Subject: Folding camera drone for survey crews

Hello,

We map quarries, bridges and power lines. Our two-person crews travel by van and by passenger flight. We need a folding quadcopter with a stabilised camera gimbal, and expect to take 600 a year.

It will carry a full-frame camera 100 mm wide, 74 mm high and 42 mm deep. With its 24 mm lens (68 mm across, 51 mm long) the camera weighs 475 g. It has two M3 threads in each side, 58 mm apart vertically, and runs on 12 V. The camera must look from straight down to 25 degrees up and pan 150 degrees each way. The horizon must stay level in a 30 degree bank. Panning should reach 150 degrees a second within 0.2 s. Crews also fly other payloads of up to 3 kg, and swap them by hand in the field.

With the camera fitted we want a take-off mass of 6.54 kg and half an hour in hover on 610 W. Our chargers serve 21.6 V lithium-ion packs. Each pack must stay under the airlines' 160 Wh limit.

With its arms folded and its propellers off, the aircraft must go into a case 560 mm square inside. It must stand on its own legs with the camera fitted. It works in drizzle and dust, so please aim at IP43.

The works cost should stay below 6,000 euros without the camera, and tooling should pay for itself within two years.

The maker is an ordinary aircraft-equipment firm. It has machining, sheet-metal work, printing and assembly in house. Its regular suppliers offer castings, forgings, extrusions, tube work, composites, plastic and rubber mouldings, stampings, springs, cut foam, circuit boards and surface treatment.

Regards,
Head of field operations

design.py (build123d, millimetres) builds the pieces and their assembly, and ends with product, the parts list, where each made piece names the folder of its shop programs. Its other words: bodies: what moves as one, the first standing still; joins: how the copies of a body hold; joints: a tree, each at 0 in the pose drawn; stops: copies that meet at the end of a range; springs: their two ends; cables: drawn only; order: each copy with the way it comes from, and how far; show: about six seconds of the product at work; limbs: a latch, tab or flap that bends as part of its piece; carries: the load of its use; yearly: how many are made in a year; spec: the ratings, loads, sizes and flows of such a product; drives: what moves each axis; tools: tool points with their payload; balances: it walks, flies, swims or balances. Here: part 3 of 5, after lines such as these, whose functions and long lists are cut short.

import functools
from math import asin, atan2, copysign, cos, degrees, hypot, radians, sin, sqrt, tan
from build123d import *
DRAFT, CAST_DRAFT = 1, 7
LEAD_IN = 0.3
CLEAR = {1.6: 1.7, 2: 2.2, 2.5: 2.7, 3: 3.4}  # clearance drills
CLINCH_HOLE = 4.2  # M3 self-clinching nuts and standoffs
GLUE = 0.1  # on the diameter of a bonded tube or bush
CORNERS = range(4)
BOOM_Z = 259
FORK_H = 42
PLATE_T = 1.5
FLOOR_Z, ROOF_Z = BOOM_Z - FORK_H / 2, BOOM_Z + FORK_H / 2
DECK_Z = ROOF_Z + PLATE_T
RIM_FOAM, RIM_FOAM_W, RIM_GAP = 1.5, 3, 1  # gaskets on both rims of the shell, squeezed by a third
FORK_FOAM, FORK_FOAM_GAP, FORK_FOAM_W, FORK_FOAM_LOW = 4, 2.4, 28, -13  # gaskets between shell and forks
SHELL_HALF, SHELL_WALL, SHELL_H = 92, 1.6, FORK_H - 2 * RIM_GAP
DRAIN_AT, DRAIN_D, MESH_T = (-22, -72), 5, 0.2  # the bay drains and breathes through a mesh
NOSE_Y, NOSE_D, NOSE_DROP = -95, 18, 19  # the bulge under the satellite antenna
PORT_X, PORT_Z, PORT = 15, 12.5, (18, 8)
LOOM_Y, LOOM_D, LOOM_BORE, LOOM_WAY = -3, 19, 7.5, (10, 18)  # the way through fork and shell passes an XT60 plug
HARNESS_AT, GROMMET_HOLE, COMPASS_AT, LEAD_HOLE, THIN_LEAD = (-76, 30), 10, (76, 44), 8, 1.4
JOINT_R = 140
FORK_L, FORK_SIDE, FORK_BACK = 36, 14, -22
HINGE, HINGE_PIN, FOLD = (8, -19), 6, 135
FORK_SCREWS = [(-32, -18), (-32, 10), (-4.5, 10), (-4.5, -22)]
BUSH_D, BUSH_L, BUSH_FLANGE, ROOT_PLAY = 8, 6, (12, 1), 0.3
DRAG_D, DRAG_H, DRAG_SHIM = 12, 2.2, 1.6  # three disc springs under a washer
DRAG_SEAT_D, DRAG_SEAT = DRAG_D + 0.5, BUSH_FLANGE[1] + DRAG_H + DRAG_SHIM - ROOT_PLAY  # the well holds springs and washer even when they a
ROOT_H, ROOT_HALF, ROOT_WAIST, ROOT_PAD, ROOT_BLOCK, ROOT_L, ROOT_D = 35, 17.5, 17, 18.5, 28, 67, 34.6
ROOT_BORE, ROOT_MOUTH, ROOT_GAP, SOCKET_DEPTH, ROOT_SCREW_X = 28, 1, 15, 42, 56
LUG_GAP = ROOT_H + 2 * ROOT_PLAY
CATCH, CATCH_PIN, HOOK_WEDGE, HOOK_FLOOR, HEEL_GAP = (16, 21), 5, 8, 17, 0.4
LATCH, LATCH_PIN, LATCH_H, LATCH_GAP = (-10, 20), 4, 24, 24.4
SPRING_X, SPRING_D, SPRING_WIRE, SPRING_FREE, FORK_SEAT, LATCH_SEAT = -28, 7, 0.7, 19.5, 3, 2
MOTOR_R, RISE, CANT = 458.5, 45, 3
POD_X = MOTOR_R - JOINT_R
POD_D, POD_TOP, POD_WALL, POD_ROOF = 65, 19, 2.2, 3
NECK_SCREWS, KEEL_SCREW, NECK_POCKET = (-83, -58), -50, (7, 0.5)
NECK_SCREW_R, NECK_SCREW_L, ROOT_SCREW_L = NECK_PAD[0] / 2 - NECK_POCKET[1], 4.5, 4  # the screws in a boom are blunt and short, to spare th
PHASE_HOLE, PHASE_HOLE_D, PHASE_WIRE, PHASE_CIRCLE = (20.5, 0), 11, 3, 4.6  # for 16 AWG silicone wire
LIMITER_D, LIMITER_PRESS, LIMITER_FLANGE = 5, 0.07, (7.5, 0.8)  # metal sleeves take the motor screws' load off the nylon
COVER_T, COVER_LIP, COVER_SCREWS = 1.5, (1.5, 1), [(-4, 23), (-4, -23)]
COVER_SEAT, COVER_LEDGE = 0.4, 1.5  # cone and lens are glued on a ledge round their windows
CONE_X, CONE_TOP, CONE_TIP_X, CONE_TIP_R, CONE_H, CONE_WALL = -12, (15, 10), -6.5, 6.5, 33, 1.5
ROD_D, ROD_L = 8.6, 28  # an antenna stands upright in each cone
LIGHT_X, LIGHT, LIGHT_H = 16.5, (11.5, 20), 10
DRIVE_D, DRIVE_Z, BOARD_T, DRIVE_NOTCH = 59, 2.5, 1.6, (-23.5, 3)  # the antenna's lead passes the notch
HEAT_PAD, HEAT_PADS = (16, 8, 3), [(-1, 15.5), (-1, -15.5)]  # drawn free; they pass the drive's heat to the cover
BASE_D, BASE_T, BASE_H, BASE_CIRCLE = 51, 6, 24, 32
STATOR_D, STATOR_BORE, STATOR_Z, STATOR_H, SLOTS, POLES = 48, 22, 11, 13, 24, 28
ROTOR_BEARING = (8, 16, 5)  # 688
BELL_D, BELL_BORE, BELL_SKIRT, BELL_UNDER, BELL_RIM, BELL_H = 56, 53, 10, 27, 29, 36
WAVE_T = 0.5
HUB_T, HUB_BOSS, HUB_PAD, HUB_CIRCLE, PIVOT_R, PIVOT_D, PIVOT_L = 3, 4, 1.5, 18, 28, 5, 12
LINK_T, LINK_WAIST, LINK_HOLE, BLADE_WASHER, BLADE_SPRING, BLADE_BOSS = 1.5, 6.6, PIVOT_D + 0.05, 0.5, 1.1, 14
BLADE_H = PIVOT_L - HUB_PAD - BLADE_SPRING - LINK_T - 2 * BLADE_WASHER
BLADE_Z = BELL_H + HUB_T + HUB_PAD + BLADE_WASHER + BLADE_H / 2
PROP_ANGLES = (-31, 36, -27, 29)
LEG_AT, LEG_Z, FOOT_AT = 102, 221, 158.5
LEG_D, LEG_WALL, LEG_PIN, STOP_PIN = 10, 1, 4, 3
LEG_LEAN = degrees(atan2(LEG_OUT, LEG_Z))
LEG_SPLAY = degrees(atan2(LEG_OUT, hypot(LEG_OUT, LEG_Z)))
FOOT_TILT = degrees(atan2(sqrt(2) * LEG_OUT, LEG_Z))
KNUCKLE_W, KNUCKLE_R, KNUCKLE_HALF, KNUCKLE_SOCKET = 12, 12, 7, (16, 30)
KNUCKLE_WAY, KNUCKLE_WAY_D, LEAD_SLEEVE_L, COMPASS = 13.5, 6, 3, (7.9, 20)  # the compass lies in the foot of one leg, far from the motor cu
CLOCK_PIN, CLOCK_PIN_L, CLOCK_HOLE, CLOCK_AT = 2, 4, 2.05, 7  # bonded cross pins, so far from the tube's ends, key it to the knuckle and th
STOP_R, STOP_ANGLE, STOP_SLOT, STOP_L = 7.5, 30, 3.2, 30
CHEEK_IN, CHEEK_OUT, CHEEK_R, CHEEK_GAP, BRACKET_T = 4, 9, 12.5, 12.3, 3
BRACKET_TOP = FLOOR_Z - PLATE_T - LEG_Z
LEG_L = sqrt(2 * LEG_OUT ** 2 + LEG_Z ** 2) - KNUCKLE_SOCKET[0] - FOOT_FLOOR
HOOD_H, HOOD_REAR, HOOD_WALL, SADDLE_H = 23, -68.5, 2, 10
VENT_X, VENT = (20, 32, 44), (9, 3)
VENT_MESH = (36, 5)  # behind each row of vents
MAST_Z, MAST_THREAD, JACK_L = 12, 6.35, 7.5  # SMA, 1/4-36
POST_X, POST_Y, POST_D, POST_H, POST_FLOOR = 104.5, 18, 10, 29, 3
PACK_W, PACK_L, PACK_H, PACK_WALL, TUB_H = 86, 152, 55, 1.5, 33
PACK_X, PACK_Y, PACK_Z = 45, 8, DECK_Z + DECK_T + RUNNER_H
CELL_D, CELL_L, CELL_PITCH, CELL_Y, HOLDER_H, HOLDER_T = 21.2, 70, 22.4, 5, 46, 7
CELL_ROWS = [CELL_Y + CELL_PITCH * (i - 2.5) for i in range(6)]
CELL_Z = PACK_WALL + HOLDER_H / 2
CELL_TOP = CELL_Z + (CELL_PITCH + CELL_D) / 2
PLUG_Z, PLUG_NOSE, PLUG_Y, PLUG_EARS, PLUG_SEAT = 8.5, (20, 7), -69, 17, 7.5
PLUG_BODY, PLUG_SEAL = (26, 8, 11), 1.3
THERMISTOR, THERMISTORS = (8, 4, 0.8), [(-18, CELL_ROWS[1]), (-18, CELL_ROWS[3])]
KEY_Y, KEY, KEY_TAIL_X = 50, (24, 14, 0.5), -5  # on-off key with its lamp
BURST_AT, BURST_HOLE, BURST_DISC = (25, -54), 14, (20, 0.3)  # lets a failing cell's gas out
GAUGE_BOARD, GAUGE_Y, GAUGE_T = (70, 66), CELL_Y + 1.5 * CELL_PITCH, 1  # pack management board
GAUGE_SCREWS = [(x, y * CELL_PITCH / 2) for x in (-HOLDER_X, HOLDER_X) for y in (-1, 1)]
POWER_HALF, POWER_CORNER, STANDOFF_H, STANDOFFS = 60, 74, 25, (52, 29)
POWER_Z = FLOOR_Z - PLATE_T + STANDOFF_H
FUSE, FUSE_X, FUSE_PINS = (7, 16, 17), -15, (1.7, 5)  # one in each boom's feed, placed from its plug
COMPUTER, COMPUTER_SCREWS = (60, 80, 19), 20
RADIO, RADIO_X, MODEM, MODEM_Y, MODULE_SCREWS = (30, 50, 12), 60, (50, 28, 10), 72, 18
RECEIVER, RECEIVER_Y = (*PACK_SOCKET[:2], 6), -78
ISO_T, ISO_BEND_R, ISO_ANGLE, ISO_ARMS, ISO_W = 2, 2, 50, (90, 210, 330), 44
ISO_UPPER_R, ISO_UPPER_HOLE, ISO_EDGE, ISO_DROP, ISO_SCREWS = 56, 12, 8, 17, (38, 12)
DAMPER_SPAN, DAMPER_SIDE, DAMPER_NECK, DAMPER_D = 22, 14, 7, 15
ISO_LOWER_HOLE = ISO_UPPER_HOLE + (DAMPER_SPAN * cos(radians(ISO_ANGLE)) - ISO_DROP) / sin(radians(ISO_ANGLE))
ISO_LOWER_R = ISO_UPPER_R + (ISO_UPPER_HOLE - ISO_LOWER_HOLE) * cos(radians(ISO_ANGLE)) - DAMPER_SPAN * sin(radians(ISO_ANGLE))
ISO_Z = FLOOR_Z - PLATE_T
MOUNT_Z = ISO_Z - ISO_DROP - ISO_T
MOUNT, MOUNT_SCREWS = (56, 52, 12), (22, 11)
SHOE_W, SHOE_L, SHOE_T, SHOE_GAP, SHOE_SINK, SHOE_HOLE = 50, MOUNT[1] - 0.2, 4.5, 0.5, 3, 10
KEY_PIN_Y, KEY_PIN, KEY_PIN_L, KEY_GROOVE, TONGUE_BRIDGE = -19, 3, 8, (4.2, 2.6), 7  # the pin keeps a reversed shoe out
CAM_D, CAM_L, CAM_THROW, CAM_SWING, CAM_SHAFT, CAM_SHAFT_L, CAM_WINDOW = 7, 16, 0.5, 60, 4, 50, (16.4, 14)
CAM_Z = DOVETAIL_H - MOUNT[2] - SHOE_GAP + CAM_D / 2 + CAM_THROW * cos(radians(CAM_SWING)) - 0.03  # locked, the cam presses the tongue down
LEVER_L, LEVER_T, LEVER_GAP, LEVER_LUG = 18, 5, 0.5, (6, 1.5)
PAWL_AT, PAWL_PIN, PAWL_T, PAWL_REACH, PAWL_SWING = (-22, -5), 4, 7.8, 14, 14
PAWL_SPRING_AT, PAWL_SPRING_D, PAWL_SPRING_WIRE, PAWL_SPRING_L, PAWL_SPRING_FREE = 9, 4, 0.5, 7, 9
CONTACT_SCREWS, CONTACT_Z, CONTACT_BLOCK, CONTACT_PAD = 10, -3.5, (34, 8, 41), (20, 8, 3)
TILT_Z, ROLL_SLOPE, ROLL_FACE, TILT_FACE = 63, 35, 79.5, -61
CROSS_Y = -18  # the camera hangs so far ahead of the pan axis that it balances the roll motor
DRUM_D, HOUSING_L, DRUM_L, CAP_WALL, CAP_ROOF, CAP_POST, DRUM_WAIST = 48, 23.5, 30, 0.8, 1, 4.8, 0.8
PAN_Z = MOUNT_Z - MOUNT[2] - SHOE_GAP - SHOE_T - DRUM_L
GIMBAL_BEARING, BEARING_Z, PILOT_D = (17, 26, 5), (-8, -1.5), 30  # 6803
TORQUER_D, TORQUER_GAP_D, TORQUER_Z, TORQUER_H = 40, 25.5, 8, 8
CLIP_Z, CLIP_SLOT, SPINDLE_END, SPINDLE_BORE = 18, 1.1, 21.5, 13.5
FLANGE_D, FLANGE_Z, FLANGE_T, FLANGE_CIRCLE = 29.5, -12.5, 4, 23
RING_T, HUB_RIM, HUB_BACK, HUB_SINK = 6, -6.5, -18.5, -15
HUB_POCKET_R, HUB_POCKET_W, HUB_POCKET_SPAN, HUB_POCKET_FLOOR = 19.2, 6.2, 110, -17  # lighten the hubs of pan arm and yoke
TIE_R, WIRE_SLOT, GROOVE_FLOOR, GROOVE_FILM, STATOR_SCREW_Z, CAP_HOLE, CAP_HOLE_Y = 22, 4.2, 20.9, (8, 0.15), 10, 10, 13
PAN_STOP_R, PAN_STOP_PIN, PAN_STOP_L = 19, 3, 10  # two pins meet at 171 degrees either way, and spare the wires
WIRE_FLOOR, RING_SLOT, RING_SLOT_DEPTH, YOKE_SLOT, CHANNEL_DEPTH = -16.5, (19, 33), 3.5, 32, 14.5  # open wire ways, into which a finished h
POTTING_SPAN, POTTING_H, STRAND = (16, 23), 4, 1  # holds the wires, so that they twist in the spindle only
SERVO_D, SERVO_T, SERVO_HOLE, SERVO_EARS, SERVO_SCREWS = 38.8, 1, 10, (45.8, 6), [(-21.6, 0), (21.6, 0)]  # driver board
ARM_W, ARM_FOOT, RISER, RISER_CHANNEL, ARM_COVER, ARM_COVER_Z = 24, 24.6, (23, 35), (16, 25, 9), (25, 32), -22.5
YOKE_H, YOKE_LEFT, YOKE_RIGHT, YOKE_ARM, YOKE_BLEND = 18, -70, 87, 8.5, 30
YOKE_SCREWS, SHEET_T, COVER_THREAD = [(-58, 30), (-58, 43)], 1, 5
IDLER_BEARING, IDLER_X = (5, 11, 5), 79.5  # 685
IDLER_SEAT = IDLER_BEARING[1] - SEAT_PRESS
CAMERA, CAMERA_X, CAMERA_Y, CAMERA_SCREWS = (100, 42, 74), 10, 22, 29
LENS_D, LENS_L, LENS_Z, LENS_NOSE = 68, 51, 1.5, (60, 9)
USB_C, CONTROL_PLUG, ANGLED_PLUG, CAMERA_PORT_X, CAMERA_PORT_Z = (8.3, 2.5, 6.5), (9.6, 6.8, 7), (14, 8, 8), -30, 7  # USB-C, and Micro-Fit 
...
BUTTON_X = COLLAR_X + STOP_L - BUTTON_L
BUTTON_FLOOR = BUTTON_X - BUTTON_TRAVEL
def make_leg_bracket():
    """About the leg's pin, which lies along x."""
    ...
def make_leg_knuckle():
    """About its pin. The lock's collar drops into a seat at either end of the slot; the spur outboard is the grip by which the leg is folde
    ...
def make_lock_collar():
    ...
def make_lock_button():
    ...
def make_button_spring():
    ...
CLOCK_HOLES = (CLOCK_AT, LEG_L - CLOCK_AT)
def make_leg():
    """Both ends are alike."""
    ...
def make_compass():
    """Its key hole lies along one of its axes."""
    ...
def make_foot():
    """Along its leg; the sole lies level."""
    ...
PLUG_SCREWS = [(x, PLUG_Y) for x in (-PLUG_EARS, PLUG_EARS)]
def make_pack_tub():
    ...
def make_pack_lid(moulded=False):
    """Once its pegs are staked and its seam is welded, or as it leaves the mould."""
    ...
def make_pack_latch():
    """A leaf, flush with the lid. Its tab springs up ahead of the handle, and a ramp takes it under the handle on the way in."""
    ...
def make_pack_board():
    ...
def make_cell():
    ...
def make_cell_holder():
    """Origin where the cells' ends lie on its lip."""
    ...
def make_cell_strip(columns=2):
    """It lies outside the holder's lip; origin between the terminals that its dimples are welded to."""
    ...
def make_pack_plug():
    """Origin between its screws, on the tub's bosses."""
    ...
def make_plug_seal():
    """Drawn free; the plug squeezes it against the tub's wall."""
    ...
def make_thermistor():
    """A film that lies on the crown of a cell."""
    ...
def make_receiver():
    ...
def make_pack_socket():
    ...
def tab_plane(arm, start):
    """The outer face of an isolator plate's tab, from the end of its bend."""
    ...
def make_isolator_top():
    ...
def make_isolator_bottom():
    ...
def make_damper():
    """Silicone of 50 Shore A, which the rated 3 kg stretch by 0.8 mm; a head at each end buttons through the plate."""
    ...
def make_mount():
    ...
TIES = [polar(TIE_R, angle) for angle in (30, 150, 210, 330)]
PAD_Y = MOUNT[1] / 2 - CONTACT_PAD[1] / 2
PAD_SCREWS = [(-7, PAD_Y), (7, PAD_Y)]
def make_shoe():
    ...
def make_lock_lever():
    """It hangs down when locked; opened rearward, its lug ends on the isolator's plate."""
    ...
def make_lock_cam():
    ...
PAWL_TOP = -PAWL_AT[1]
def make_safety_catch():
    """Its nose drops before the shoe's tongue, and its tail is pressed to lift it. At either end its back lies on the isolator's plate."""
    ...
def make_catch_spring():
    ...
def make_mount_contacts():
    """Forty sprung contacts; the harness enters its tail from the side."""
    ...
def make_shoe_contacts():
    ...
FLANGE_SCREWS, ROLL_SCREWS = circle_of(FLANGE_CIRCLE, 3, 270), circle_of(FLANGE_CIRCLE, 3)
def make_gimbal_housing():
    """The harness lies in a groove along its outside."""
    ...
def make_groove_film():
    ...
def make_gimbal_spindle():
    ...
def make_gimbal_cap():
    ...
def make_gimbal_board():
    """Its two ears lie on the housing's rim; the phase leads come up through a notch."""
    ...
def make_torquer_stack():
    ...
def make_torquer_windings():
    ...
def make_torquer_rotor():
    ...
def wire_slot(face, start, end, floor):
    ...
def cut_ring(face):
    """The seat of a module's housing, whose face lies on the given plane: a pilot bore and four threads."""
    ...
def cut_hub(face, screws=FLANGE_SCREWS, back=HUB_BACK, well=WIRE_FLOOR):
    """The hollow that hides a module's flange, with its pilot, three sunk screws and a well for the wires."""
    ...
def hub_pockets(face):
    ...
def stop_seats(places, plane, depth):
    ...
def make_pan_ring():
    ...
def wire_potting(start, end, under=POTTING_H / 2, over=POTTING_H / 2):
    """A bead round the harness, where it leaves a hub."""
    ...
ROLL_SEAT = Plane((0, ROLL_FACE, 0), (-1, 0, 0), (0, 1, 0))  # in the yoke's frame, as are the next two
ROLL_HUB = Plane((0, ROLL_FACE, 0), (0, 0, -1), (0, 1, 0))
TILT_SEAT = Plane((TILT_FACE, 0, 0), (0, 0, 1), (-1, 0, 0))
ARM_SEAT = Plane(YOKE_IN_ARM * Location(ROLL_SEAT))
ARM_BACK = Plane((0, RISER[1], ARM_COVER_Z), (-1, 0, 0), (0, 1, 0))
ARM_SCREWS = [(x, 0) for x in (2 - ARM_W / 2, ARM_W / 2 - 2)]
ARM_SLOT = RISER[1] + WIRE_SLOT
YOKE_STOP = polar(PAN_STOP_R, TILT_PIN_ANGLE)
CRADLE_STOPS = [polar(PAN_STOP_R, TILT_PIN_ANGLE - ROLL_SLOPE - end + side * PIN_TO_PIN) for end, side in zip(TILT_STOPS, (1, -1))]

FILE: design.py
def make_pan_arm():
    """About the pan module's face. It drops straight down to a ring that stands square to the sloping roll axis."""
    front, rear = RISER
    _, y, z = ARM_SEAT.from_local_coords((0, ARM_FOOT, -RING_T))
    slope = tan(radians(ROLL_SLOPE))
    with BuildPart() as arm:
        extrude(eye(level(HUB_RIM), ARM_W, 25), HUB_BACK - HUB_RIM)
        extrude(eye(ARM_SEAT, ARM_W, 30), -RING_T)
        extrude(figure([(y, z), (rear, z + (rear - y) * slope), (rear, HUB_RIM), (15, HUB_RIM), (15, HUB_BACK), (front, HUB_BACK, 5.5), (front, z + (y - front) / slope)], Plane.YZ), ARM_W / 2, both=True)
        cut_hub(Plane.XY)
        extrude(hub_pockets(Plane.XY), HUB_RIM - HUB_POCKET_FLOOR, mode=CUT)
        extrude(wire_slot(Plane.XY, 0, ARM_SLOT, WIRE_FLOOR), -WIRE_FLOOR, mode=CUT)
        stop_seats([(0, -PAN_STOP_R)], level(FLANGE_Z + 1), FLANGE_Z + 1 - HUB_BACK)
        cut_ring(ARM_SEAT)
        extrude(wire_slot(ARM_SEAT, *RING_SLOT, -RING_SLOT_DEPTH), DRUM_D / 2, mode=CUT)
        extrude(panel(*RISER_CHANNEL[:2], 3.2, ARM_BACK), -RISER_CHANNEL[2], mode=CUT)
        holes(ARM_SCREWS, 2, COVER_THREAD, ARM_BACK)
    return arm.part


def make_arm_cover():
    with BuildPart() as cover:
        extrude(panel(*ARM_COVER, 3), SHEET_T)
        holes(ARM_SCREWS, CLEAR[2], SHEET_T, level(SHEET_T))
    return cover.part


YOKE_FRONT, YOKE_REAR, YOKE_INNER = ROLL_FACE + HUB_BACK, ROLL_FACE + HUB_RIM, TILT_FACE + RING_T
YOKE_LEFT_ARM = [(YOKE_LEFT, ARM_FOOT), (YOKE_LEFT, 47, 10), (-46, YOKE_REAR, 12)]


def make_yoke():
    """About the point where the roll and tilt axes cross; y is the roll axis."""
    inner = YOKE_RIGHT - YOKE_ARM
    with BuildPart() as yoke:
        extrude(figure([*YOKE_LEFT_ARM, (64, YOKE_REAR, 12), (YOKE_RIGHT, 48, 10), (YOKE_RIGHT, 0), (inner, 0), (inner, 43, 7), (62, YOKE_FRONT, 7), (-43, YOKE_FRONT, 7), (YOKE_INNER, 48, 7), (YOKE_INNER, ARM_FOOT)]), YOKE_H / 2, both=True)
        extrude(eye(ROLL_HUB.offset(HUB_RIM), YOKE_H, 39, True, (YOKE_BLEND, 3.2)), HUB_BACK - HUB_RIM)
        extrude(eye(TILT_SEAT, YOKE_H, 30), -RING_T)
        with BuildSketch(Plane.YZ.offset(inner)):
            Circle(YOKE_H / 2)
        extrude(amount=YOKE_ARM)
        below = level(-YOKE_H / 2)
        extrude(figure([(-68, 27, 3.1), (-68, 46.3, 8), (-45.1, 71, 10), (-27, 71, 3.1), (-27, 63, 3.1), (-43.9, 63, 9), (-61.5, 44.5, 5), (-61.5, 27, 3.1)], below), CHANNEL_DEPTH, mode=CUT)  # wire channel
        extrude(panel(32, 8, 3.1, Plane((43, YOKE_FRONT + 6, -YOKE_H / 2))), CHANNEL_DEPTH, mode=CUT)  # lightening pocket
        cut_hub(ROLL_HUB, ROLL_SCREWS)
        extrude(hub_pockets(ROLL_HUB), HUB_RIM - HUB_POCKET_FLOOR, mode=CUT)
        extrude(wire_slot(ROLL_HUB, 0, YOKE_SLOT, WIRE_FLOOR), -WIRE_FLOOR, mode=CUT)
        cut_ring(TILT_SEAT)
        stop_seats([YOKE_STOP], TILT_SEAT, RING_T)
        extrude(wire_slot(TILT_SEAT, *RING_SLOT, -RING_SLOT_DEPTH), DRUM_D / 2, mode=CUT)
        holes([(x, -y) for x, y in YOKE_SCREWS], 2, COVER_THREAD, underside(-YOKE_H / 2))
        outside = Plane.YZ.offset(YOKE_RIGHT)
        holes([(0, 0)], IDLER_SEAT, YOKE_RIGHT - IDLER_X, outside)
        lead_ins([(0, 0)], IDLER_SEAT, outside)
        holes([(0, 0)], IDLER_BEARING[1] - 2, YOKE_ARM, outside)
    return yoke.part


def make_yoke_cover():
    with BuildPart() as cover:
        extrude(figure([(YOKE_LEFT, ARM_FOOT + 1, 1), *YOKE_LEFT_ARM[1:], (-25.5, YOKE_REAR, 1), (-25.5, YOKE_FRONT, 1), (-43, YOKE_FRONT, 7), (YOKE_INNER, 48, 7), (YOKE_INNER, ARM_FOOT + 1, 1)]), SHEET_T)
        holes(YOKE_SCREWS, CLEAR[2], SHEET_T, level(SHEET_T))
    return cover.part


CRADLE_SCREWS = [(-CAMERA_SCREWS, CAMERA_Y), (CAMERA_SCREWS, CAMERA_Y)]
CRADLE_POCKETS = [polar(POCKET_R, angle) for angle in POCKET_ANGLES]


def make_motor_cradle():
    """In the tilt module's frame. Its plate lies on the camera's side, which shuts the inertial sensor's room."""
    back, (room_d, room_from), (notch_w, notch_h) = HUB_BACK - CRADLE_T, IMU_ROOM, CRADLE_NOTCH
    with BuildPart() as cradle:
        extrude(hull([(0, 0, DRUM_D / 2), *[(x, y, 6) for x, y in reversed(CRADLE_SCREWS)]], level(back)), CRADLE_T)
        with Locations(level(HUB_BACK)):
            Cylinder(DRUM_D / 2, HUB_RIM - HUB_BACK, align=UP)
        cut_hub(Plane.XY, back=back, well=CRADLE_WELL)
        with BuildSketch(level(back)) as room:
            Circle(room_d / 2)
            with Locations((0, room_from)):
                Rectangle(DRUM_D, DRUM_D, align=(Align.CENTER, Align.MAX), mode=CUT)
            fillet(room.vertices().group_by(Axis.Y)[0], 3.1)
        extrude(amount=HUB_SINK - back, mode=CUT)
        with Locations((0, IMU_Y, back)):
            Box(notch_w, DRUM_D, notch_h, align=(Align.CENTER, Align.MIN, Align.MIN), mode=CUT)  # for the camera's leads
        stop_seats(CRADLE_STOPS, level(FLANGE_Z + 1), FLANGE_Z + 1 - back)
        holes(CRADLE_POCKETS, POCKET_D, POCKET_DEPTH, level(back + POCKET_DEPTH))
        holes(CRADLE_SCREWS, CLEAR[3], CRADLE_T, level(HUB_BACK))
    return cradle.part


POT_BOSS = IDLER_X - CAMERA_X - CAMERA[0] / 2


def make_idler_cradle():
    """From the camera's other side outward. The pot houses the balance weight."""
    with BuildPart() as cradle:
        extrude(hull([(0, 0, POT_D / 2), *[(x, y, 6) for x, y in reversed(CRADLE_SCREWS)]]), CRADLE_T)
        Cylinder(POT_D / 2, POT_H, align=UP)
        Cylinder(3.45, POT_BOSS, align=UP)
        with BuildSketch():
            Circle(POT_D / 2 - POT_WALL)
        extrude(amount=POT_H - POT_WALL, mode=CUT)
        with Locations(level(POT_H)):
            Cylinder(4.5, POT_POST, align=DOWN)
        holes([(0, 0)], 4, POT_BOSS, level(POT_BOSS))
        holes(CRADLE_SCREWS, CLEAR[3], CRADLE_T, level(CRADLE_T))
    return cradle.part


def make_balance_weight():
    with BuildPart() as weight:
        Cylinder(WEIGHT_D / 2, WEIGHT_H, align=UP)
        chamfer(weight.edges().sort_by(Axis.Z)[-1], LEAD_IN)
        holes([(0, 0)], WEIGHT_HOLE, WEIGHT_H, level(WEIGHT_H))  # for the pot's post
    return weight.part


def make_camera():
    """A box camera with an E-mount and M3 side holes; origin at its centre."""
    w, l, h = CAMERA
    front = Plane.XZ.offset(l / 2)
    with BuildPart() as camera:
        extrude(panel(w, h, 5, Plane.XZ), l / 2, both=True)
        chamfer(camera.edges().group_by(Axis.Y)[0], 1.2)
        holes([(0, LENS_Z)], 46, 4, front)
        holes(four(40, 30.5), 3.6, 0.8, front)  # case screws
        with Locations(front), Locations((40, 20)):
            Cylinder(3.8, 1.2, align=UP)  # lens release
        for (wide, high, deep), side in ((USB_C, 1), (CONTROL_PLUG, -1)):
            extrude(panel(wide, high, 1, Plane((CAMERA_PORT_X, l / 2, side * CAMERA_PORT_Z), (1, 0, 0), (0, 1, 0))), -deep, mode=CUT)
        for side in (-1, 1):
            holes([(0, -CAMERA_SCREWS), (0, CAMERA_SCREWS)], 3, 5, Plane((side * w / 2, 0, 0), (0, 1, 0), (side, 0, 0)))
    return camera.part


def make_lens():
    r, nose, step = LENS_D / 2, LENS_NOSE[0] / 2, LENS_L - LENS_NOSE[1]
    return turned([(0, -4), (23, -4), (23, 0), (r - 3, 0), (r - 3, 8), (r - 1, 9), (r - 1, 20), (r - 2, 20.5), (r - 2, 22), (r, 23), (r, step - 1), (r - 1, step), (nose, step), (nose, LENS_L - 1), (nose - 1, LENS_L),
                   (nose - 2, LENS_L), (nose - 3, LENS_L - 3), (21, LENS_L - 3), (20.5, LENS_L - 1.5), (19, LENS_L - 1.5), (11.5, LENS_L - 5), (11.5, LENS_L - 8), (0, LENS_L - 8)])


def camera_plug(wide, high, deep):
    """An angled plug; origin on the camera's back."""
    with BuildPart() as plug:
        extrude(panel(wide, high, 1), -deep)
        extrude(panel(*ANGLED_PLUG[:2], 2), ANGLED_PLUG[2])
    return plug.part

def make_lens_glass():
    with BuildPart() as glass:
        Cylinder(11.5, 4, align=UP)
        with Locations((0, 0, -36)):
            Sphere(40, mode=Mode.INTERSECT)
    return glass.part


# ---------------------------------------------------------------- standard parts and bought units

def screw(d, length, head_profile, key):
    """Origin under the head; key is the hexagon socket across its flats."""
    top = head_profile[-1][1]
    with BuildPart() as piece:
        revolve(figure([(0, -length), (0.38 * d, -length), (d / 2, 0.12 * d - length), *head_profile, (0, top)], Plane.XZ), Axis.Z)
        with BuildSketch(level(top)):
            RegularPolygon(key / 2, 6, major_radius=False)
        extrude(amount=-0.4 * d, mode=CUT)
    return piece.part


def cap_screw(d, length):
    r = {1.6: 1.5, 2: 1.9, 2.5: 2.25, 3: 2.75}[d]
    return screw(d, length, [(d / 2, 0), (r, 0), (r, 0.9 * d), (r - 0.08 * d, d)], max(1.5, d - 0.5))


def button_screw(d, length):
    return screw(d, length, [(d / 2, 0), (0.95 * d, 0), (0.95 * d, 0.08 * d), (0.86 * d, 0.22 * d), (0.45 * d, 0.55 * d)], d / 2 + 0.5)


def set_screw(d, length):
    return screw(d, length, [(d / 2, 0)], d / 2)


def sunk_screw(length):
    return screw(3, length, [(1.5, -1.86), (3.36, 0)], 2)


def tapping_screw(d, length, blunt=False):
    tip, taper = (0.36 * d, 0.25 * d) if blunt else (0.1 * d, 0.8 * d)
    with BuildPart() as piece:
        revolve(figure([(0, -length), (tip, -length), (d / 2, taper - length), (d / 2, 0), (0.95 * d, 0), (0.95 * d, 0.48 * d), (0.62 * d, 0.83 * d), (0, 0.83 * d)], Plane.XZ), Axis.Z)
        with Locations(level(0.83 * d)), PolarLocations(0, 2, angular_range=180):
            Box(d, 0.25 * d, 0.4 * d, align=DOWN, mode=CUT)
    return piece.part


def shoulder_screw(d, length):
    """Origin on the shoulder's seat; the thread is one size smaller."""
    (r, high), (neck, neck_l) = SHOULDER_HEAD[d], SHOULDER_NECK[d]
    return screw(d - 1, d + 3, [(d / 2 - 0.5, -neck_l), (neck, -neck_l), (neck, 0), (d / 2, 0), (d / 2, length), (r, length), (r, length + high - 0.4), (r - 0.4, length + high)], d / 2)


def dowel(d, length):
    return turned([(0, 0), (0.4 * d, 0), (d / 2, 0.1 * d), (d / 2, length - 0.1 * d), (0.4 * d, length), (0, length)])


def bearing(bore, outside, width):
    """Its inner and its outer ring."""
    split_d = bore + 0.32 * (outside - bore)
    return ring(bore, split_d, width), ring(split_d + 0.4, outside, width)


def make_clinch_nut():
    return turned([(1.5, -0.9), (CLINCH_HOLE / 2, -0.9), (CLINCH_HOLE / 2, 0), (3.15, 0), (3.15, 1.5), (1.5, 1.5)])


def make_limiter():
    """Origin where its flange meets the pod's roof."""
    d, t = LIMITER_FLANGE
    return turned([(1.6, -t), (d / 2, -t), (d / 2, 0), (LIMITER_D / 2, 0), (LIMITER_D / 2, POD_ROOF), (1.6, POD_ROOF)])


def make_bush():
    d, t = BUSH_FLANGE
    return turned([(HINGE_PIN / 2 + 0.02, t - BUSH_L), (BUSH_D / 2 - 0.3, t - BUSH_L), (BUSH_D / 2, t - BUSH_L + 0.5), (BUSH_D / 2, 0), (d / 2, 0), (d / 2, t), (HINGE_PIN / 2 + 0.02, t)])


def make_hinge_washer():
    bore, r = HINGE_PIN / 2 + 0.2, DRAG_D / 2
    return turned([(bore, 0), (r, 0), (r, DRAG_SHIM - 0.5), (r - 0.7, DRAG_SHIM), (bore, DRAG_SHIM)])


def make_external_circlip_ring():
    inner = EXTERNAL_CIRCLIP_GROOVE / 2  # it sits on the groove's floor
    across = EXTERNAL_CIRCLIP_GAP / 2 + EXTERNAL_CIRCLIP_WIDE / 2  # from the middle to a plier hole
    with BuildPart() as ring:
        with BuildSketch() as flat:
            with Locations((0, 0.2 * EXTERNAL_CIRCLIP_B)):
                Circle(inner + 0.8 * EXTERNAL_CIRCLIP_B)  # off centre: the ring thins towards its lugs
            with Locations((-across, -0.6 * inner), (across, -0.6 * inner)):
                Rectangle(EXTERNAL_CIRCLIP_WIDE, inner + EXTERNAL_CIRCLIP_LUG, align=(Align.CENTER, Align.MAX))
            Circle(inner + EXTERNAL_CIRCLIP_LUG, mode=Mode.INTERSECT)
            Circle(inner, mode=Mode.SUBTRACT)
            Rectangle(EXTERNAL_CIRCLIP_GAP, inner + 2 * EXTERNAL_CIRCLIP_LUG, align=(Align.CENTER, Align.MAX), mode=Mode.SUBTRACT)
            fillet(flat.vertices(), 0.15 * EXTERNAL_CIRCLIP_B)
            down = sqrt((inner + EXTERNAL_CIRCLIP_LUG - EXTERNAL_CIRCLIP_HOLE) ** 2 - across**2)
            with Locations((-across, -down), (across, -down)):
                Circle(EXTERNAL_CIRCLIP_HOLE / 2, mode=Mode.SUBTRACT)  # for the pliers
        extrude(amount=EXTERNAL_CIRCLIP_T)
    return ring.part


def grommet(hole, flange, pierced=None):
    """Open, or closed by a skin that is pierced for a thin cable."""
    r, top = hole / 2, PLATE_T + flange
    skin = [(pierced / 2, top), (pierced / 2, top - 0.8), (r - 1.5, top - 0.8)] if pierced else [(r - 1.5, top)]
    return turned([(r - 1.5, -flange), (r + 1.2, -flange, 0.8), (r + 1.2, 0), (r, 0), (r, PLATE_T), (r + 2, PLATE_T), (r + 2, top, 0.8), *skin])


def make_hole_plug():
    r = CAP_HOLE / 2
    with BuildPart() as plug:
        revolve(figure([(0, 0.6), (r + 1.25, 0.6, 0.4), (r + 1.25, 0), (r, 0), (r, -CAP_ROOF), (r + 0.3, -CAP_ROOF), (r - 0.3, -2.2), (r - 0.6, -2.2), (r - 0.6, 0), (0, 0)], Plane.XZ), Axis.Z)
        with PolarLocations(0, 3, angular_range=180):
            Box(2 * CAP_HOLE, 1.5, 3, align=DOWN, mode=CUT)  # six fingers
    return plug.part


def module(size, screws=()):
    """An electronic unit; if it is screwed down, it has M3 threads in its base."""
    with BuildPart() as case:
        extrude(panel(size[0], size[1], 2), size[2])
        if screws:
            holes(screws, 3, 5, underside(0))
    return case.part


def film(d, thick):
    with BuildPart() as disc:
        Cylinder(d / 2, thick, align=UP)
    return disc.part


def make_boom_plug():
    """An XT60 socket that lies on the board, with the loom's plug in it."""
    with BuildPart() as pair:
        extrude(figure([(-7.8, 0), (7.8, 0), (7.8, 5), (5, 8.2), (-7.8, 8.2)], Plane.YZ.offset(-10)), 26)
    return pair.part


def make_usb_socket():
    """Origin on the flange, which lies inside the shell's wall."""
    with BuildPart() as socket:
        with BuildSketch():
            SlotOverall(PORT[0] - 0.2, PORT[1] - 0.2)
        extrude(amount=SHELL_WALL - 0.5)
        extrude(panel(PORT[0] + 6, PORT[1] + 5, 2), -6)
        with BuildSketch(level(SHELL_WALL)):
            SlotOverall(8.4, 2.6)  # USB-C
        extrude(amount=-6.5, mode=CUT)
    return socket.part


def make_antenna():
    """Its base hides the nut of the jack that it screws on."""
    return turned([(0, JACK_L + 0.5), (MAST_THREAD / 2, JACK_L + 0.5), (MAST_THREAD / 2, 2.5), (5, 2.5), (5, 0), (16, 0), (16, 3), (14, 6), (13.2, 65, 2), (0, 65)])


def make_antenna_jack():
    """An angled SMA bulkhead jack; origin on the outside of its panel."""
    with BuildPart() as jack:
        with BuildSketch(level(-HOOD_WALL)):
            RegularPolygon(4, 6, major_radius=False)
        extrude(amount=-2)
        with Locations(level(-HOOD_WALL)):
            Box(6, 6, 7, align=DOWN)
            Cylinder(MAST_THREAD / 2, HOOD_WALL + JACK_L, align=UP)
    return jack.part


def make_antenna_nut():
    with BuildPart() as nut:
        with BuildSketch():
            RegularPolygon(4, 6, major_radius=False)
            Circle(MAST_THREAD / 2, mode=CUT)
        extrude(amount=2)
    return nut.part


# ---------------------------------------------------------------- where things stand

WORLD, FLIP = Location(), Rot(180, 0, 0)
PAIR, AXES = range(2), range(3)
HAND = [1, -1, 1, -1]  # 1: the rotor turns anticlockwise seen from above
ARM = [Rot(0, 0, 45 + 90 * k) * Pos(JOINT_R, 0, BOOM_Z) for k in CORNERS]
POD = [ARM[k] * Pos(POD_X, 0, RISE) * Rot(HAND[k] * CANT, 0, 0) for k in CORNERS]
MOTOR = [pod * Pos(0, 0, POD_TOP) for pod in POD]
ROTOR = [MOTOR[k] * Rot(0, 0, PROP_ANGLES[k] - 45 - 90 * k) for k in CORNERS]
PIVOT = [[rotor * Rot(0, 0, 180 * i) * Pos(PIVOT_R, 0, 0) for i in PAIR] for rotor in ROTOR]
HIP = [Rot(0, 0, 90 * k) * Pos(LEG_AT, LEG_AT, LEG_Z) for k in CORNERS]
KNUCKLE = [hip * Rot(LEG_LEAN, 0, 0) for hip in HIP]
FOOT = [Rot(0, 0, 90 * k) * Pos(FOOT_AT, FOOT_AT, 0) * Rot(0, 0, 45) * Rot(0, -FOOT_TILT, 0) for k in CORNERS]
LEG = [place * Rot(0, -LEG_SPLAY, 0) * Pos(0, 0, -KNUCKLE_SOCKET[0] - LEG_L) for place in KNUCKLE]
ROD = [pod * Pos(CONE_TIP_X, 0, COVER_SEAT - COVER_T - CONE_H + CONE_WALL) for pod in POD]
VENTS = Pos(0, 0, DECK_Z) * Location(Plane(HOOD_FRONT[0], (-1, 0, 0), HOOD_FRONT[1]).offset(-HOOD_WALL))  # the hood's inside; y points down
PLUG, FEED = ([Pos(0, 0, POWER_Z + BOARD_T) * place for place in places] for places in (BOOM_PLUGS, FEED_PLUGS))
PACK = [Pos(side * PACK_X, PACK_Y, PACK_Z) for side in (-1, 1)]
GAUGE = [pack * Pos(0, GAUGE_Y, PACK_WALL + HOLDER_H) for pack in PACK]
WALL = [Rot(0, 0, 90 * k) * Pos(0, SHELL_WALL - SHELL_HALF, ROOF_Z - RIM_GAP) * Rot(90 + DRAFT, 0, 0) for k in CORNERS]  # the shell's inside, from its rim; z points out
DAMPERS = [Pos(0, 0, MOUNT_Z + ISO_T) * Location(tab_plane(arm, ISO_LOWER_R)) * Pos(ISO_LOWER_HOLE, side * DAMPER_SIDE, 0) for arm in ISO_ARMS for side in (-1, 1)]
LOCK = Location(Plane((0, 0, MOUNT_Z + CAM_Z), (0, 0, -1), (1, 0, 0)))
LEVER = LOCK * Pos(0, 0, -MOUNT[0] / 2 - LEVER_GAP - LEVER_T)
PAWL = Pos(PAWL_AT[0], -MOUNT[1] / 2, MOUNT_Z + PAWL_AT[1]) * Rot(90, 0, 0)
SHOE = Pos(0, 0, PAN_Z + DRUM_L)
PAN, CROSS = Pos(0, 0, PAN_Z), Pos(0, CROSS_Y, TILT_Z)
YOKE = CROSS * Rot(ROLL_SLOPE, 0, 0)
STILL = [PAN, YOKE * Location(ROLL_SEAT), YOKE * Location(TILT_SEAT)]  # the housings of pan, roll and tilt
TURNING = [PAN, YOKE * Location(ROLL_HUB), CROSS * Location(TILT_SEAT)]  # and the hubs that they turn
HOUSING, SPINDLE = [PAN * Rot(0, 0, 180), *STILL[1:]], [PAN, TURNING[1] * Rot(0, 0, 90), TURNING[2]]
IDLER = CROSS * Location(Plane((CAMERA_X + CAMERA[0] / 2, 0, 0), (0, 0, -1), (1, 0, 0)))
LENS = CROSS * Pos(CAMERA_X, CAMERA_Y - CAMERA[1] / 2, LENS_Z) * Rot(90, 0, 0)
ALONG_X, ALONG_Y = Rot(0, 90, 0), Rot(-90, 0, 0)
USB_PORT, CONTROL_PORT = (CROSS * Pos(CAMERA_X + CAMERA_PORT_X, CAMERA_Y + CAMERA[1] / 2, side * CAMERA_PORT_Z) * ALONG_Y for side in (1, -1))
MAST = Pos(0, NOSE_Y, DECK_Z + MAST_Z)
DRAG_Z = ROOT_H / 2 - DRAG_SEAT + BUSH_FLANGE[1]
RING_PIN_Z, HUB_PIN_Z = -PAN_STOP_L - 0.5, -PAN_STOP_L - RING_T - 1


def spread(frames, places, z, piece, turn=WORLD):
    """A copy at each of the places, in each of the frames."""
    return [frame * Pos(x, y, z) * turn * piece for frame in frames for x, y in places]


def stacked(frames, heights, piece):
    return [frame * Pos(0, 0, z) * piece for frame in frames for z in heights]


if __name__ == "__main__":
    fork, root, latch, latch_spring, bush = make_fork(), make_root(), make_latch(), make_latch_spring(), make_bush()
    booms, blades = [make_boom(), make_clockwise_boom()], [make_blade(), make_clockwise_blade()]
    pod, pod_cover, light_lens, drive_board = make_pod(), make_pod_cover(), make_light_lens(), make_drive_board()
    leg_bracket, leg_knuckle, gimbal_stop = make_leg_bracket(), make_leg_knuckle(), dowel(PAN_STOP_PIN, PAN_STOP_L)
    hinge_pin, latch_pin, catch_pin, leg_pin, stop_pin = dowel(HINGE_PIN, FORK_H + 2 * PLATE_T), dowel(LATCH_PIN, 40), dowel(CATCH_PIN, ROOT_H), dowel(LEG_PIN, 24), dowel(STOP_PIN, STOP_L)
    m3x6, m3x8, m3x12, tube_screw, clinch_nut = button_screw(3, 6), button_screw(3, 8), button_screw(3, 12), tapping_screw(2.9, NECK_SCREW_L, blunt=True), make_clinch_nut()
    rotor_inner, rotor_outer = bearing(*ROTOR_BEARING)
    gimbal_inner, gimbal_outer = bearing(*GIMBAL_BEARING)
    idler_inner, idler_outer = bearing(*IDLER_BEARING)
    cell, cell_holder, link_strip, end_strip, pack_board = make_cell(), make_cell_holder(), make_cell_strip(), make_cell_strip(1), make_pack_board()
    boom_plug, damper, rod, tie_screw, cover_screw = make_boom_plug(), make_damper(), dowel(ROD_D, ROD_L), cap_screw(2, 35), cap_screw(2, 5)
    shell_screw, clock_pin, cell_end = tapping_screw(2.9, 9.5), dowel(CLOCK_PIN, CLOCK_PIN_L), Pos(CELL_L / 2, 0, CELL_Z)
    hub_top, pad_top = BELL_H + HUB_T, BELL_H + HUB_T + HUB_PAD
    bearing_seats, pivots = (0, BASE_H - ROTOR_BEARING[2]), [pivot for pair in PIVOT for pivot in pair]

    assembly = Compound(children=[
        Pos(0, 0, FLOOR_Z - PLATE_T) * make_bottom_plate(),  # Bottom plate-1
        Pos(0, 0, ROOF_Z) * make_top_plate(),  # Top plate-1
        Pos(0, 0, FLOOR_Z) * make_floor_gasket(),  # Floor gasket-1
        Pos(0, 0, FLOOR_Z + RIM_GAP) * make_shell(),  # Shell-1
        Pos(0, 0, ROOF_Z - RIM_FOAM) * make_rim_gasket(),  # Rim gasket-1
        Pos(0, 0, DECK_Z) * make_hatch_gasket(),  # Hatch gasket-1
        Pos(0, 0, DECK_Z) * make_deck(),  # Deck-1
        Pos(0, 0, DECK_Z) * make_handle(),  # Handle-1
        *spread([WORLD], FORK_HOLES, DECK_Z, m3x8),  # Top screw
        *spread(ARM, FORK_SCREWS[:2], -FORK_H / 2 - PLATE_T, m3x8, FLIP),  # Bottom screw
        *spread([WORLD], SHELL_SCREWS, FLOOR_Z - PLATE_T, shell_screw, FLIP),  # Shell screw
        *spread([WORLD], SHELL_SCREWS, DECK_Z, shell_screw),  # Shell screw
        *spread([VENTS], [(side * VENT_X[1], -VENT_MESH[1] / 2 - 0.1) for side in (-1, 1)], -MESH_T, module((*VENT_MESH, MESH_T))),  # Vent mesh
        Pos(*DRAIN_AT, FLOOR_Z) * film(2 * DRAIN_D, MESH_T),  # Drain mesh-1
        *spread([WORLD], DECK_SCREWS + POSTS, ROOF_Z, clinch_nut, FLIP),  # Top nut
        *spread([WORLD], four(*ISO_SCREWS), FLOOR_Z, clinch_nut),  # Bottom nut
        *spread([WORLD], DECK_SCREWS, PACK_Z, sunk_screw(6)),  # Deck screw
        *spread([WORLD], POSTS, DECK_Z + POST_FLOOR, cap_screw(3, 6)),  # Handle screw
        Pos(*HARNESS_AT, FLOOR_Z - PLATE_T) * grommet(GROMMET_HOLE, 1.5),  # Grommet-1
        Pos(*COMPASS_AT, FLOOR_Z - PLATE_T) * grommet(LEAD_HOLE, 1.8, THIN_LEAD),  # Compass grommet-1

        *spread([WORLD], four(*STANDOFFS), FLOOR_Z - PLATE_T, ring(3, CLINCH_HOLE, STANDOFF_H)),  # Standoff
        Pos(0, 0, POWER_Z) * make_power_board(),  # Power board-1
        *spread([WORLD], four(*STANDOFFS), POWER_Z + BOARD_T, m3x6),  # Power board screw
        *[place * boom_plug for place in PLUG],  # Boom plug
        *[place * boom_plug for place in FEED],  # Feed plug
        *spread(PLUG, [(FUSE_X, 0)], 0, module(FUSE)),  # Boom fuse
        Pos(0, 0, FLOOR_Z) * module(COMPUTER, four(COMPUTER_SCREWS, COMPUTER_SCREWS)),  # Flight computer-1
        Pos(RADIO_X, 0, FLOOR_Z) * module(RADIO, [(0, -MODULE_SCREWS), (0, MODULE_SCREWS)]),  # Radio-1
        Pos(0, MODEM_Y, FLOOR_Z) * module(MODEM, [(-MODULE_SCREWS, 0), (MODULE_SCREWS, 0)]),  # Modem-1
        *spread([WORLD], MODULE_HOLES, FLOOR_Z - PLATE_T, m3x6, FLIP),  # Module screw
        WALL[0] * Pos(PORT_X, PORT_Z - SHELL_H, 0) * make_usb_socket(),  # USB socket-1
        Pos(0, RECEIVER_Y, DECK_Z) * make_receiver(),  # Satellite receiver-1
        *spread([WORLD], SOCKET_SEATS[:2], DECK_Z, make_pack_socket()),  # Pack socket
        *spread([WORLD], SOCKET_SEATS, DECK_Z, make_socket_gasket()),  # Socket gasket
        *spread([WORLD], SOCKET_HOLES, ROOF_Z, m3x6, FLIP),  # Socket screw
        MAST * make_antenna_jack(),  # Antenna jack-1
        MAST * make_antenna(),  # Satellite antenna-1
        MAST * make_antenna_nut(),  # Antenna nut-1

        *[arm * fork for arm in ARM],  # Fork
        *spread(ARM, [(-FORK_L, LOOM_Y)], 0, ring(LOOM_BORE, LOOM_D + 0.2, FORK_L), ALONG_X),  # Loom sleeve
        *spread(ARM, [(-FORK_L - FORK_FOAM, LOOM_Y)], 0, make_fork_gasket(), Location(Plane.YZ)),  # Fork gasket
        *[arm * root for arm in ARM],  # Root
        *[arm * Pos(*HINGE, 0) * seat * bush for arm in ARM for seat in (Pos(0, 0, DRAG_Z - BUSH_FLANGE[1]), FLIP * Pos(0, 0, LUG_GAP / 2 - BUSH_FLANGE[1]))],  # Hinge bush
        *spread(ARM, [HINGE], DRAG_Z, ring(HINGE_PIN + 0.2, DRAG_D, DRAG_H)),  # Hinge disc spring
        *spread(ARM, [HINGE], DRAG_Z + DRAG_H, make_hinge_washer()),  # Hinge shim
        *spread(ARM, [HINGE], -FORK_H / 2 - PLATE_T, hinge_pin),  # Hinge pin
        *spread(ARM, [CATCH], -ROOT_H / 2, catch_pin),  # Catch pin
        *spread(ARM, [LATCH], 0, latch),  # Latch
        *spread(ARM, [LATCH], -20, latch_pin),  # Latch pin
        *spread(ARM, [(SPRING_X, FORK_SIDE - FORK_SEAT)], 0, latch_spring, ALONG_Y),  # Latch spring
        *[arm * booms[0] for arm in ARM[0::2]],  # Boom
        *[arm * booms[1] for arm in ARM[1::2]],  # Clockwise boom
        *spread(ARM, [(ROOT_SCREW_X, -ROOT_PAD)], 0, button_screw(3, ROOT_SCREW_L), Rot(90, 0, 0)),  # Root screw
        *[place * pod for place in POD],  # Pod
        *spread(POD, [(x, NECK_SCREW_R) for x in NECK_SCREWS], 0, tube_screw, ALONG_Y),  # Neck screw
        *spread(POD, [(KEEL_SCREW, 0)], -NECK_SCREW_R, tube_screw, FLIP),  # Keel screw
        *spread(POD, [PHASE_HOLE], POD_TOP, make_phase_seal()),  # Phase seal
        *stacked(POD, [DRIVE_Z], drive_board),  # Drive board
        *[place * pod_cover for place in POD],  # Pod cover
        *spread(POD, HEAT_PADS, 0, module(HEAT_PAD)),  # Heat pad
        *spread(POD, [(LIGHT_X, 0)], COVER_SEAT - COVER_T, light_lens),  # Light lens
        *stacked(POD, [COVER_SEAT - COVER_T], make_pod_cone()),  # Pod cone
        *[ROD[k] * rod for k in (0, 2, 3)],  # Dipole
        ROD[1] * rod,  # Cellular antenna-1
        *spread(POD, COVER_SCREWS, -COVER_T, tapping_screw(2.2, 13), FLIP),  # Pod cover screw

        *stacked(MOTOR, [0], make_motor_base()),  # Motor base
        *spread(MOTOR, circle_of(BASE_CIRCLE, 4, 45), -POD_ROOF, make_limiter()),  # Motor screw sleeve
        *spread(MOTOR, circle_of(BASE_CIRCLE, 4, 45), -POD_ROOF - LIMITER_FLANGE[1], button_screw(3, 10), FLIP),  # Motor screw
        *stacked(MOTOR, [STATOR_Z], make_stator()),  # Stator
        *stacked(MOTOR, [STATOR_Z], make_stator_windings()),  # Stator windings
        *stacked(MOTOR, bearing_seats, rotor_outer),  # Motor bearing outer
        *stacked(ROTOR, bearing_seats, rotor_inner),  # Motor bearing inner
        *stacked(ROTOR, [BASE_H], ring(8.6, 10.5, WAVE_T)),  # Motor wave washer
        *stacked(ROTOR, [0], make_motor_bell()),  # Motor bell
        *stacked(ROTOR, [BELL_SKIRT], make_magnet_ring()),  # Magnet ring
        *stacked(ROTOR, [0], make_motor_shaft()),  # Motor shaft
        *stacked(ROTOR, [-0.8], ring(4.3, 9, 0.8)),  # Shaft washer
        *spread(ROTOR, [(0, 0)], -0.8, button_screw(4, 8), FLIP),  # Shaft screw
        *stacked(ROTOR, [BELL_H], make_hub()),  # Hub
        *spread(ROTOR, circle_of(HUB_CIRCLE, 4, 45), hub_top, cap_screw(3, 8)),  # Hub screw
        *stacked(ROTOR, [hub_top + PIVOT_L - BLADE_SPRING - LINK_T], make_hub_link()),  # Hub link
        *stacked(pivots, [hub_top + PIVOT_L - BLADE_SPRING], ring(5.2, 10, BLADE_SPRING)),  # Blade disc springs
        *stacked(pivots, [hub_top], shoulder_screw(PIVOT_D, PIVOT_L)),  # Blade screw
        *stacked(pivots, [pad_top, pad_top + BLADE_WASHER + BLADE_H], ring(5.3, 12, BLADE_WASHER)),  # Blade washer
        *stacked(PIVOT[0] + PIVOT[2], [BLADE_Z], blades[0]),  # Blade
        *stacked(PIVOT[1] + PIVOT[3], [BLADE_Z], blades[1]),  # Clockwise blade

        *[hip * leg_bracket for hip in HIP],  # Leg bracket
        *spread(HIP, BRACKET_SCREWS, BRACKET_TOP - BRACKET_T, m3x12, FLIP),  # Bracket screw
        *[place * leg_knuckle for place in KNUCKLE],  # Leg knuckle
        *spread(HIP, [(BRACKET_IN + 0.6, 0)], 0, leg_pin, ALONG_X),  # Leg pin
        *spread(HIP, [(COLLAR_X, STOP_AT[0])], STOP_AT[1], stop_pin, ALONG_X),  # Stop pin
        *spread(HIP, [(COLLAR_X, STOP_AT[0])], STOP_AT[1], make_lock_collar(), ALONG_X),  # Lock collar
        *spread(HIP, [(BUTTON_X, STOP_AT[0])], STOP_AT[1], make_lock_button(), ALONG_X),  # Lock button
        *spread(HIP, [(BUTTON_FLOOR, STOP_AT[0])], STOP_AT[1], make_button_spring(), ALONG_X),  # Button spring
        *stacked(LEG, [0], make_leg()),  # Leg
        *spread(LEG, [(0, -KNUCKLE_HALF)], CLOCK_HOLES[1], clock_pin, ALONG_Y),  # Leg key
        *stacked(FOOT, [0], make_foot()),  # Foot
        LEG[0] * make_compass(),  # Compass-1
        LEG[0] * Pos(0, 0.2 - LEG_D / 2, CLOCK_HOLES[0]) * ALONG_Y * clock_pin,  # Compass key-1
        KNUCKLE[0] * Pos(LEAD_OUT[0], -KNUCKLE_HALF, LEAD_OUT[1]) * ALONG_Y * ring(THIN_LEAD, KNUCKLE_WAY_D + 0.2, LEAD_SLEEVE_L),  # Lead sleeve-1

        *stacked(PACK, [0], make_pack_tub()),  # Pack tub
        *stacked(PACK, [0], make_pack_lid()),  # Pack lid
        *stacked(PACK, [PACK_H], make_pack_latch()),  # Pack latch
        *spread(PACK, [(0, KEY_Y)], PACK_H - KEY[2], module(KEY)),  # Pack key
        *spread(PACK, [BURST_AT], PACK_H - BURST_DISC[1], film(*BURST_DISC)),  # Burst disc
        *spread(PACK, [(0, PLUG_Y)], PLUG_SEAT, make_pack_plug()),  # Pack plug
        *spread(PACK, [(0, PLUG_Y - PLUG_BODY[1] / 2)], PLUG_Z, make_plug_seal(), Rot(90, 0, 0)),  # Plug seal
        *spread(PACK, PLUG_SCREWS, PLUG_SEAT + 1.5, tapping_screw(2.2, 6.5)),  # Plug screw
        *[pack * Pos(0, y, CELL_Z + layer * CELL_PITCH / 2) * ALONG_X * cell for pack in PACK for y in CELL_ROWS for layer in (-1, 1)],  # Cell
        *[pack * Pos(0, CELL_Y, 0) * Rot(0, 0, turn) * cell_end * cell_holder for pack in PACK for turn in (180, 0)],  # Cell holder
        *[pack * Pos(0, CELL_ROWS[i] + CELL_PITCH / 2, 0) * Rot(0, 0, 180 * i) * cell_end * link_strip for pack in PACK for i in range(5)],  # Link strip
        *[pack * Pos(0, CELL_ROWS[i], 0) * Rot(0, 0, 180) * cell_end * end_strip for pack in PACK for i in (0, -1)],  # End strip
        *spread(PACK, THERMISTORS, CELL_TOP, make_thermistor()),  # Thermistor
        *[place * pack_board for place in GAUGE],  # Pack board
        *spread(GAUGE, GAUGE_SCREWS, GAUGE_T, tapping_screw(2.2, 6.5)),  # Pack board screw

        Pos(0, 0, ISO_Z) * make_isolator_top(),  # Isolator top-1
        *spread([WORLD], four(*ISO_SCREWS), ISO_Z - ISO_T, m3x6, FLIP),  # Isolator screw
        *[place * damper for place in DAMPERS],  # Damper
        Pos(0, 0, MOUNT_Z + ISO_T) * make_isolator_bottom(),  # Isolator bottom-1
        Pos(0, 0, MOUNT_Z) * make_mount(),  # Mount-1
        *spread([WORLD], four(*MOUNT_SCREWS), MOUNT_Z + ISO_T, m3x8),  # Mount screw
        Pos(0, MOUNT[1] / 2, MOUNT_Z) * make_mount_contacts(),  # Mount contacts-1

        *spread([WORLD], [(x, MOUNT[1] / 2 + CONTACT_BLOCK[1]) for x in (-CONTACT_SCREWS, CONTACT_SCREWS)], MOUNT_Z + CONTACT_Z, cap_screw(2.5, 12), ALONG_Y),  # Contact screw
        Pos(0, KEY_PIN_Y, MOUNT_Z - KEY_PIN_L - 1) * dowel(KEY_PIN, KEY_PIN_L),  # Key pin-1
        LEVER * make_lock_lever(),  # Lock lever-1
        LEVER * dowel(CAM_SHAFT, CAM_SHAFT_L),  # Lock shaft-1
        LOCK * Rot(0, 0, CAM_SWING) * Pos(CAM_THROW, 0, -CAM_L / 2) * FLIP * make_lock_cam(),  # Lock cam-1
        PAWL * make_safety_catch(),  # Safety catch-1
        PAWL * Pos(PAWL_SPRING_AT, PAWL_TOP - PAWL_SPRING_L, PAWL_T / 2) * ALONG_Y * make_catch_spring(),  # Catch spring-1
        PAWL * shoulder_screw(PAWL_PIN, PAWL_T + 0.2),  # Catch screw-1

        SHOE * make_shoe(),  # Shoe-1
        SHOE * Pos(0, CAP_HOLE_Y, 0) * ring(SHOE_HOLE - 1.6, SHOE_HOLE - GLUE, SHOE_T),  # Shoe bush-1
        SHOE * Pos(0, PAD_Y, SHOE_T) * make_shoe_contacts(),  # Shoe contacts-1
        *spread([SHOE], PAD_SCREWS, SHOE_T + CONTACT_PAD[2], cap_screw(2, 6)),  # Pad screw
        *stacked(HOUSING, [0], make_gimbal_housing()),  # Gimbal housing
        *stacked(HOUSING, [0], make_groove_film()),  # Groove film
        *spread(HOUSING, [(0, -DRUM_D / 2)], STATOR_SCREW_Z, set_screw(2.5, 4), Rot(90, 0, 0)),  # Stator screw
        *stacked(STILL, BEARING_Z, gimbal_outer),  # Gimbal bearing outer
        *stacked(STILL, [TORQUER_Z], make_torquer_stack()),  # Torquer stack
        *stacked(STILL, [TORQUER_Z], make_torquer_windings()),  # Torquer windings
        *stacked(STILL, [0], make_gimbal_cap()),  # Gimbal cap
        *stacked(STILL, [HOUSING_L], make_gimbal_board()),  # Gimbal board
        *spread(STILL, SERVO_SCREWS, HOUSING_L + SERVO_T, cap_screw(1.6, 4)),  # Gimbal board screw
        *spread(STILL[:1], TIES, DRUM_L + SHOE_T - SHOE_SINK, tie_screw),  # Tie screw
        *spread(STILL[1:], TIES, DRUM_L, tie_screw),  # Tie screw
        *spread(STILL[1:], [(0, CAP_HOLE_Y)], DRUM_L, make_hole_plug()),  # Cap plug
        *stacked(SPINDLE, [0], make_gimbal_spindle()),  # Gimbal spindle
        *stacked(TURNING, BEARING_Z, gimbal_inner),  # Gimbal bearing inner
        *stacked(TURNING, [BEARING_Z[1] + GIMBAL_BEARING[2]], ring(17.2, 19.8, WAVE_T)),  # Gimbal wave washer
        *stacked(TURNING, [TORQUER_Z - 4], ring(17.1, 20, 2)),  # Gimbal spacer
        *stacked(TURNING, [TORQUER_Z - 2], make_torquer_rotor()),  # Torquer rotor
        *stacked(TURNING, [CLIP_Z], make_external_circlip_ring()),  # Circlip
        *stacked(TURNING, [SPINDLE_END - 2], ring(GIMBAL_BEARING[0], 23, 2)),  # Encoder magnet
        *spread(SPINDLE, FLANGE_SCREWS, HUB_SINK, cap_screw(2.5, 6), FLIP),  # Flange screw
        *stacked(TURNING[:2], [WIRE_FLOOR + POTTING_H / 2], wire_potting(*POTTING_SPAN)),  # Wire potting
        TURNING[2] * Pos(0, 0, CRADLE_WIRES) * wire_potting(*CRADLE_POTTING, 1.4 * STRAND, HUB_SINK - CRADLE_WIRES),  # Cradle potting-1
        PAN * make_pan_ring(),  # Pan ring-1
        *[PAN * Pos(0, side * PAN_STOP_R, z) * gimbal_stop for side, z in ((1, RING_PIN_Z), (-1, HUB_PIN_Z))],  # Pan stop pin
        PAN * make_pan_arm(),  # Pan arm-1
        PAN * Location(ARM_BACK) * make_arm_cover(),  # Arm cover-1
        *spread([PAN * Location(ARM_BACK)], ARM_SCREWS, SHEET_T, cover_screw),  # Cover screw
        YOKE * make_yoke(),  # Yoke-1
        YOKE * Pos(0, 0, -YOKE_H / 2 - SHEET_T) * make_yoke_cover(),  # Yoke cover-1
        *spread([YOKE], YOKE_SCREWS, -YOKE_H / 2 - SHEET_T, cover_screw, FLIP),  # Cover screw
        TURNING[2] * make_motor_cradle(),  # Motor cradle-1
        *spread(STILL[2:], [YOKE_STOP], RING_PIN_Z, gimbal_stop),  # Tilt stop pin
        *spread(TURNING[2:], CRADLE_STOPS, HUB_PIN_Z, gimbal_stop),  # Tilt stop pin
        IDLER * make_idler_cradle(),  # Idler cradle-1
        IDLER * Pos(0, 0, POT_H - POT_WALL - WEIGHT_H) * make_balance_weight(),  # Balance weight-1
        *spread([TURNING[2]], CRADLE_SCREWS, HUB_BACK, cap_screw(3, 6)),  # Camera screw
        *spread([IDLER], CRADLE_SCREWS, CRADLE_T, cap_screw(3, 6)),  # Camera screw
        TURNING[2] * Pos(0, IMU_Y, HUB_SINK) * FLIP * module(IMU),  # Inertial sensor-1
        IDLER * Pos(0, 0, POT_BOSS) * idler_outer,  # Idler bearing outer-1
        IDLER * Pos(0, 0, POT_BOSS) * idler_inner,  # Idler bearing inner-1
        IDLER * Pos(0, 0, POT_BOSS) * shoulder_screw(IDLER_BEARING[0], 6),  # Idler screw-1
        CROSS * Pos(CAMERA_X, CAMERA_Y, 0) * make_camera(),  # Camera-1
        USB_PORT * camera_plug(*USB_C),  # Camera USB plug-1
        CONTROL_PORT * camera_plug(*CONTROL_PLUG),  # Camera control plug-1
        LENS * make_lens(),  # Lens-1
        LENS * Pos(0, 0, LENS_L - 8) * make_lens_glass(),  # Lens glass-1
    ])


# ---------------------------------------------------------------- the product

def copies(name, index=0, count=1):
    """The index-th set of count copies of a piece."""
    return [f"{name}-{index * count + i + 1}" for i in range(count)]


def one(name, index=0):
    return f"{name}-{index + 1}"


def sets(index, *names):
    """The index-th set of each piece, given as a name or as (name, copies to a set)."""
    return [copy for name in names for copy in (copies(name, index) if isinstance(name, str) else copies(name[0], index, name[1]))]


def spot(frame, *point):
    return [round(c, 4) for c in (frame * Pos(*point)).position]


def way(frame, *direction):
    return [round(c, 6) for c in ((frame * Pos(*direction)).position - frame.position).normalized()]


def put(what, frame=WORLD, direction=(0, 0, 1), travel=30):
    return {"put": [what] if isinstance(what, str) else what, "from": way(frame, *direction), "travel": travel}


def group(name, first, steps, *how):
    """Builds a sub-assembly aside, then brings it in."""
    return [{"group": name, "steps": [{"put": [first]}, *steps]}, put("@" + name, *how)]


def hinge(name, on, moves, frame, point, axis, swing=None, **more):
    return {"name": name, "type": "hinge", "on": on, "moves": moves, "at": spot(frame, *point), "axis": way(frame, *axis), **({"range": swing} if swing else {}), **more}


def lead(d, finish, *points):
    """A cable through points (body, frame, place, direction)."""
    return {"d": d, "finish": finish, "through": [[body, spot(frame, *place), way(frame, *direction)] for body, frame, place, direction in points]}


def harness(*points):
    """Six strands in two layers, which lie across each frame's x: two for 12 V, two for its return, a CAN pair and a USB pair."""
    strands, across = [[] for _ in HARNESS], None
    for body, frame, place, direction in points:
        along = Vector(direction).normalized()
        side = (Vector(PX) - along * along.X).normalized() if abs(along.X) < 0.9 else Vector(PZ)
        if across and Vector(way(frame, *side)).dot(across) < 0:
            side = -side
        across = Vector(way(frame, *side))
        for i, strand in enumerate(strands):
            strand.append((body, frame, tuple(Vector(place) + (side * (i // 2 - 1) + along.cross(side) * (i % 2 - 0.5)) * STRAND), direction))
    return [lead(STRAND, finish, *strand) for finish, strand in zip(HARNESS, strands)]


def made(folder, material, finish, **more):
    return {"folder": folder, "material": material, "finish": finish, **more}


def bought(name, material, finish, grams, **more):
    return {"bought": name, "material": material, "finish": finish, "grams": grams, **more}


def tapped(d, pitch, places, z0, z1):
    return [{"male": False, "d": d, "pitch": pitch, "from": [x, y, z0], "to": [x, y, z1]} for x, y in places]


def standard(name, *pieces):
    return {piece: {"bought": name, "finish": "blackened steel"} for piece in pieces}
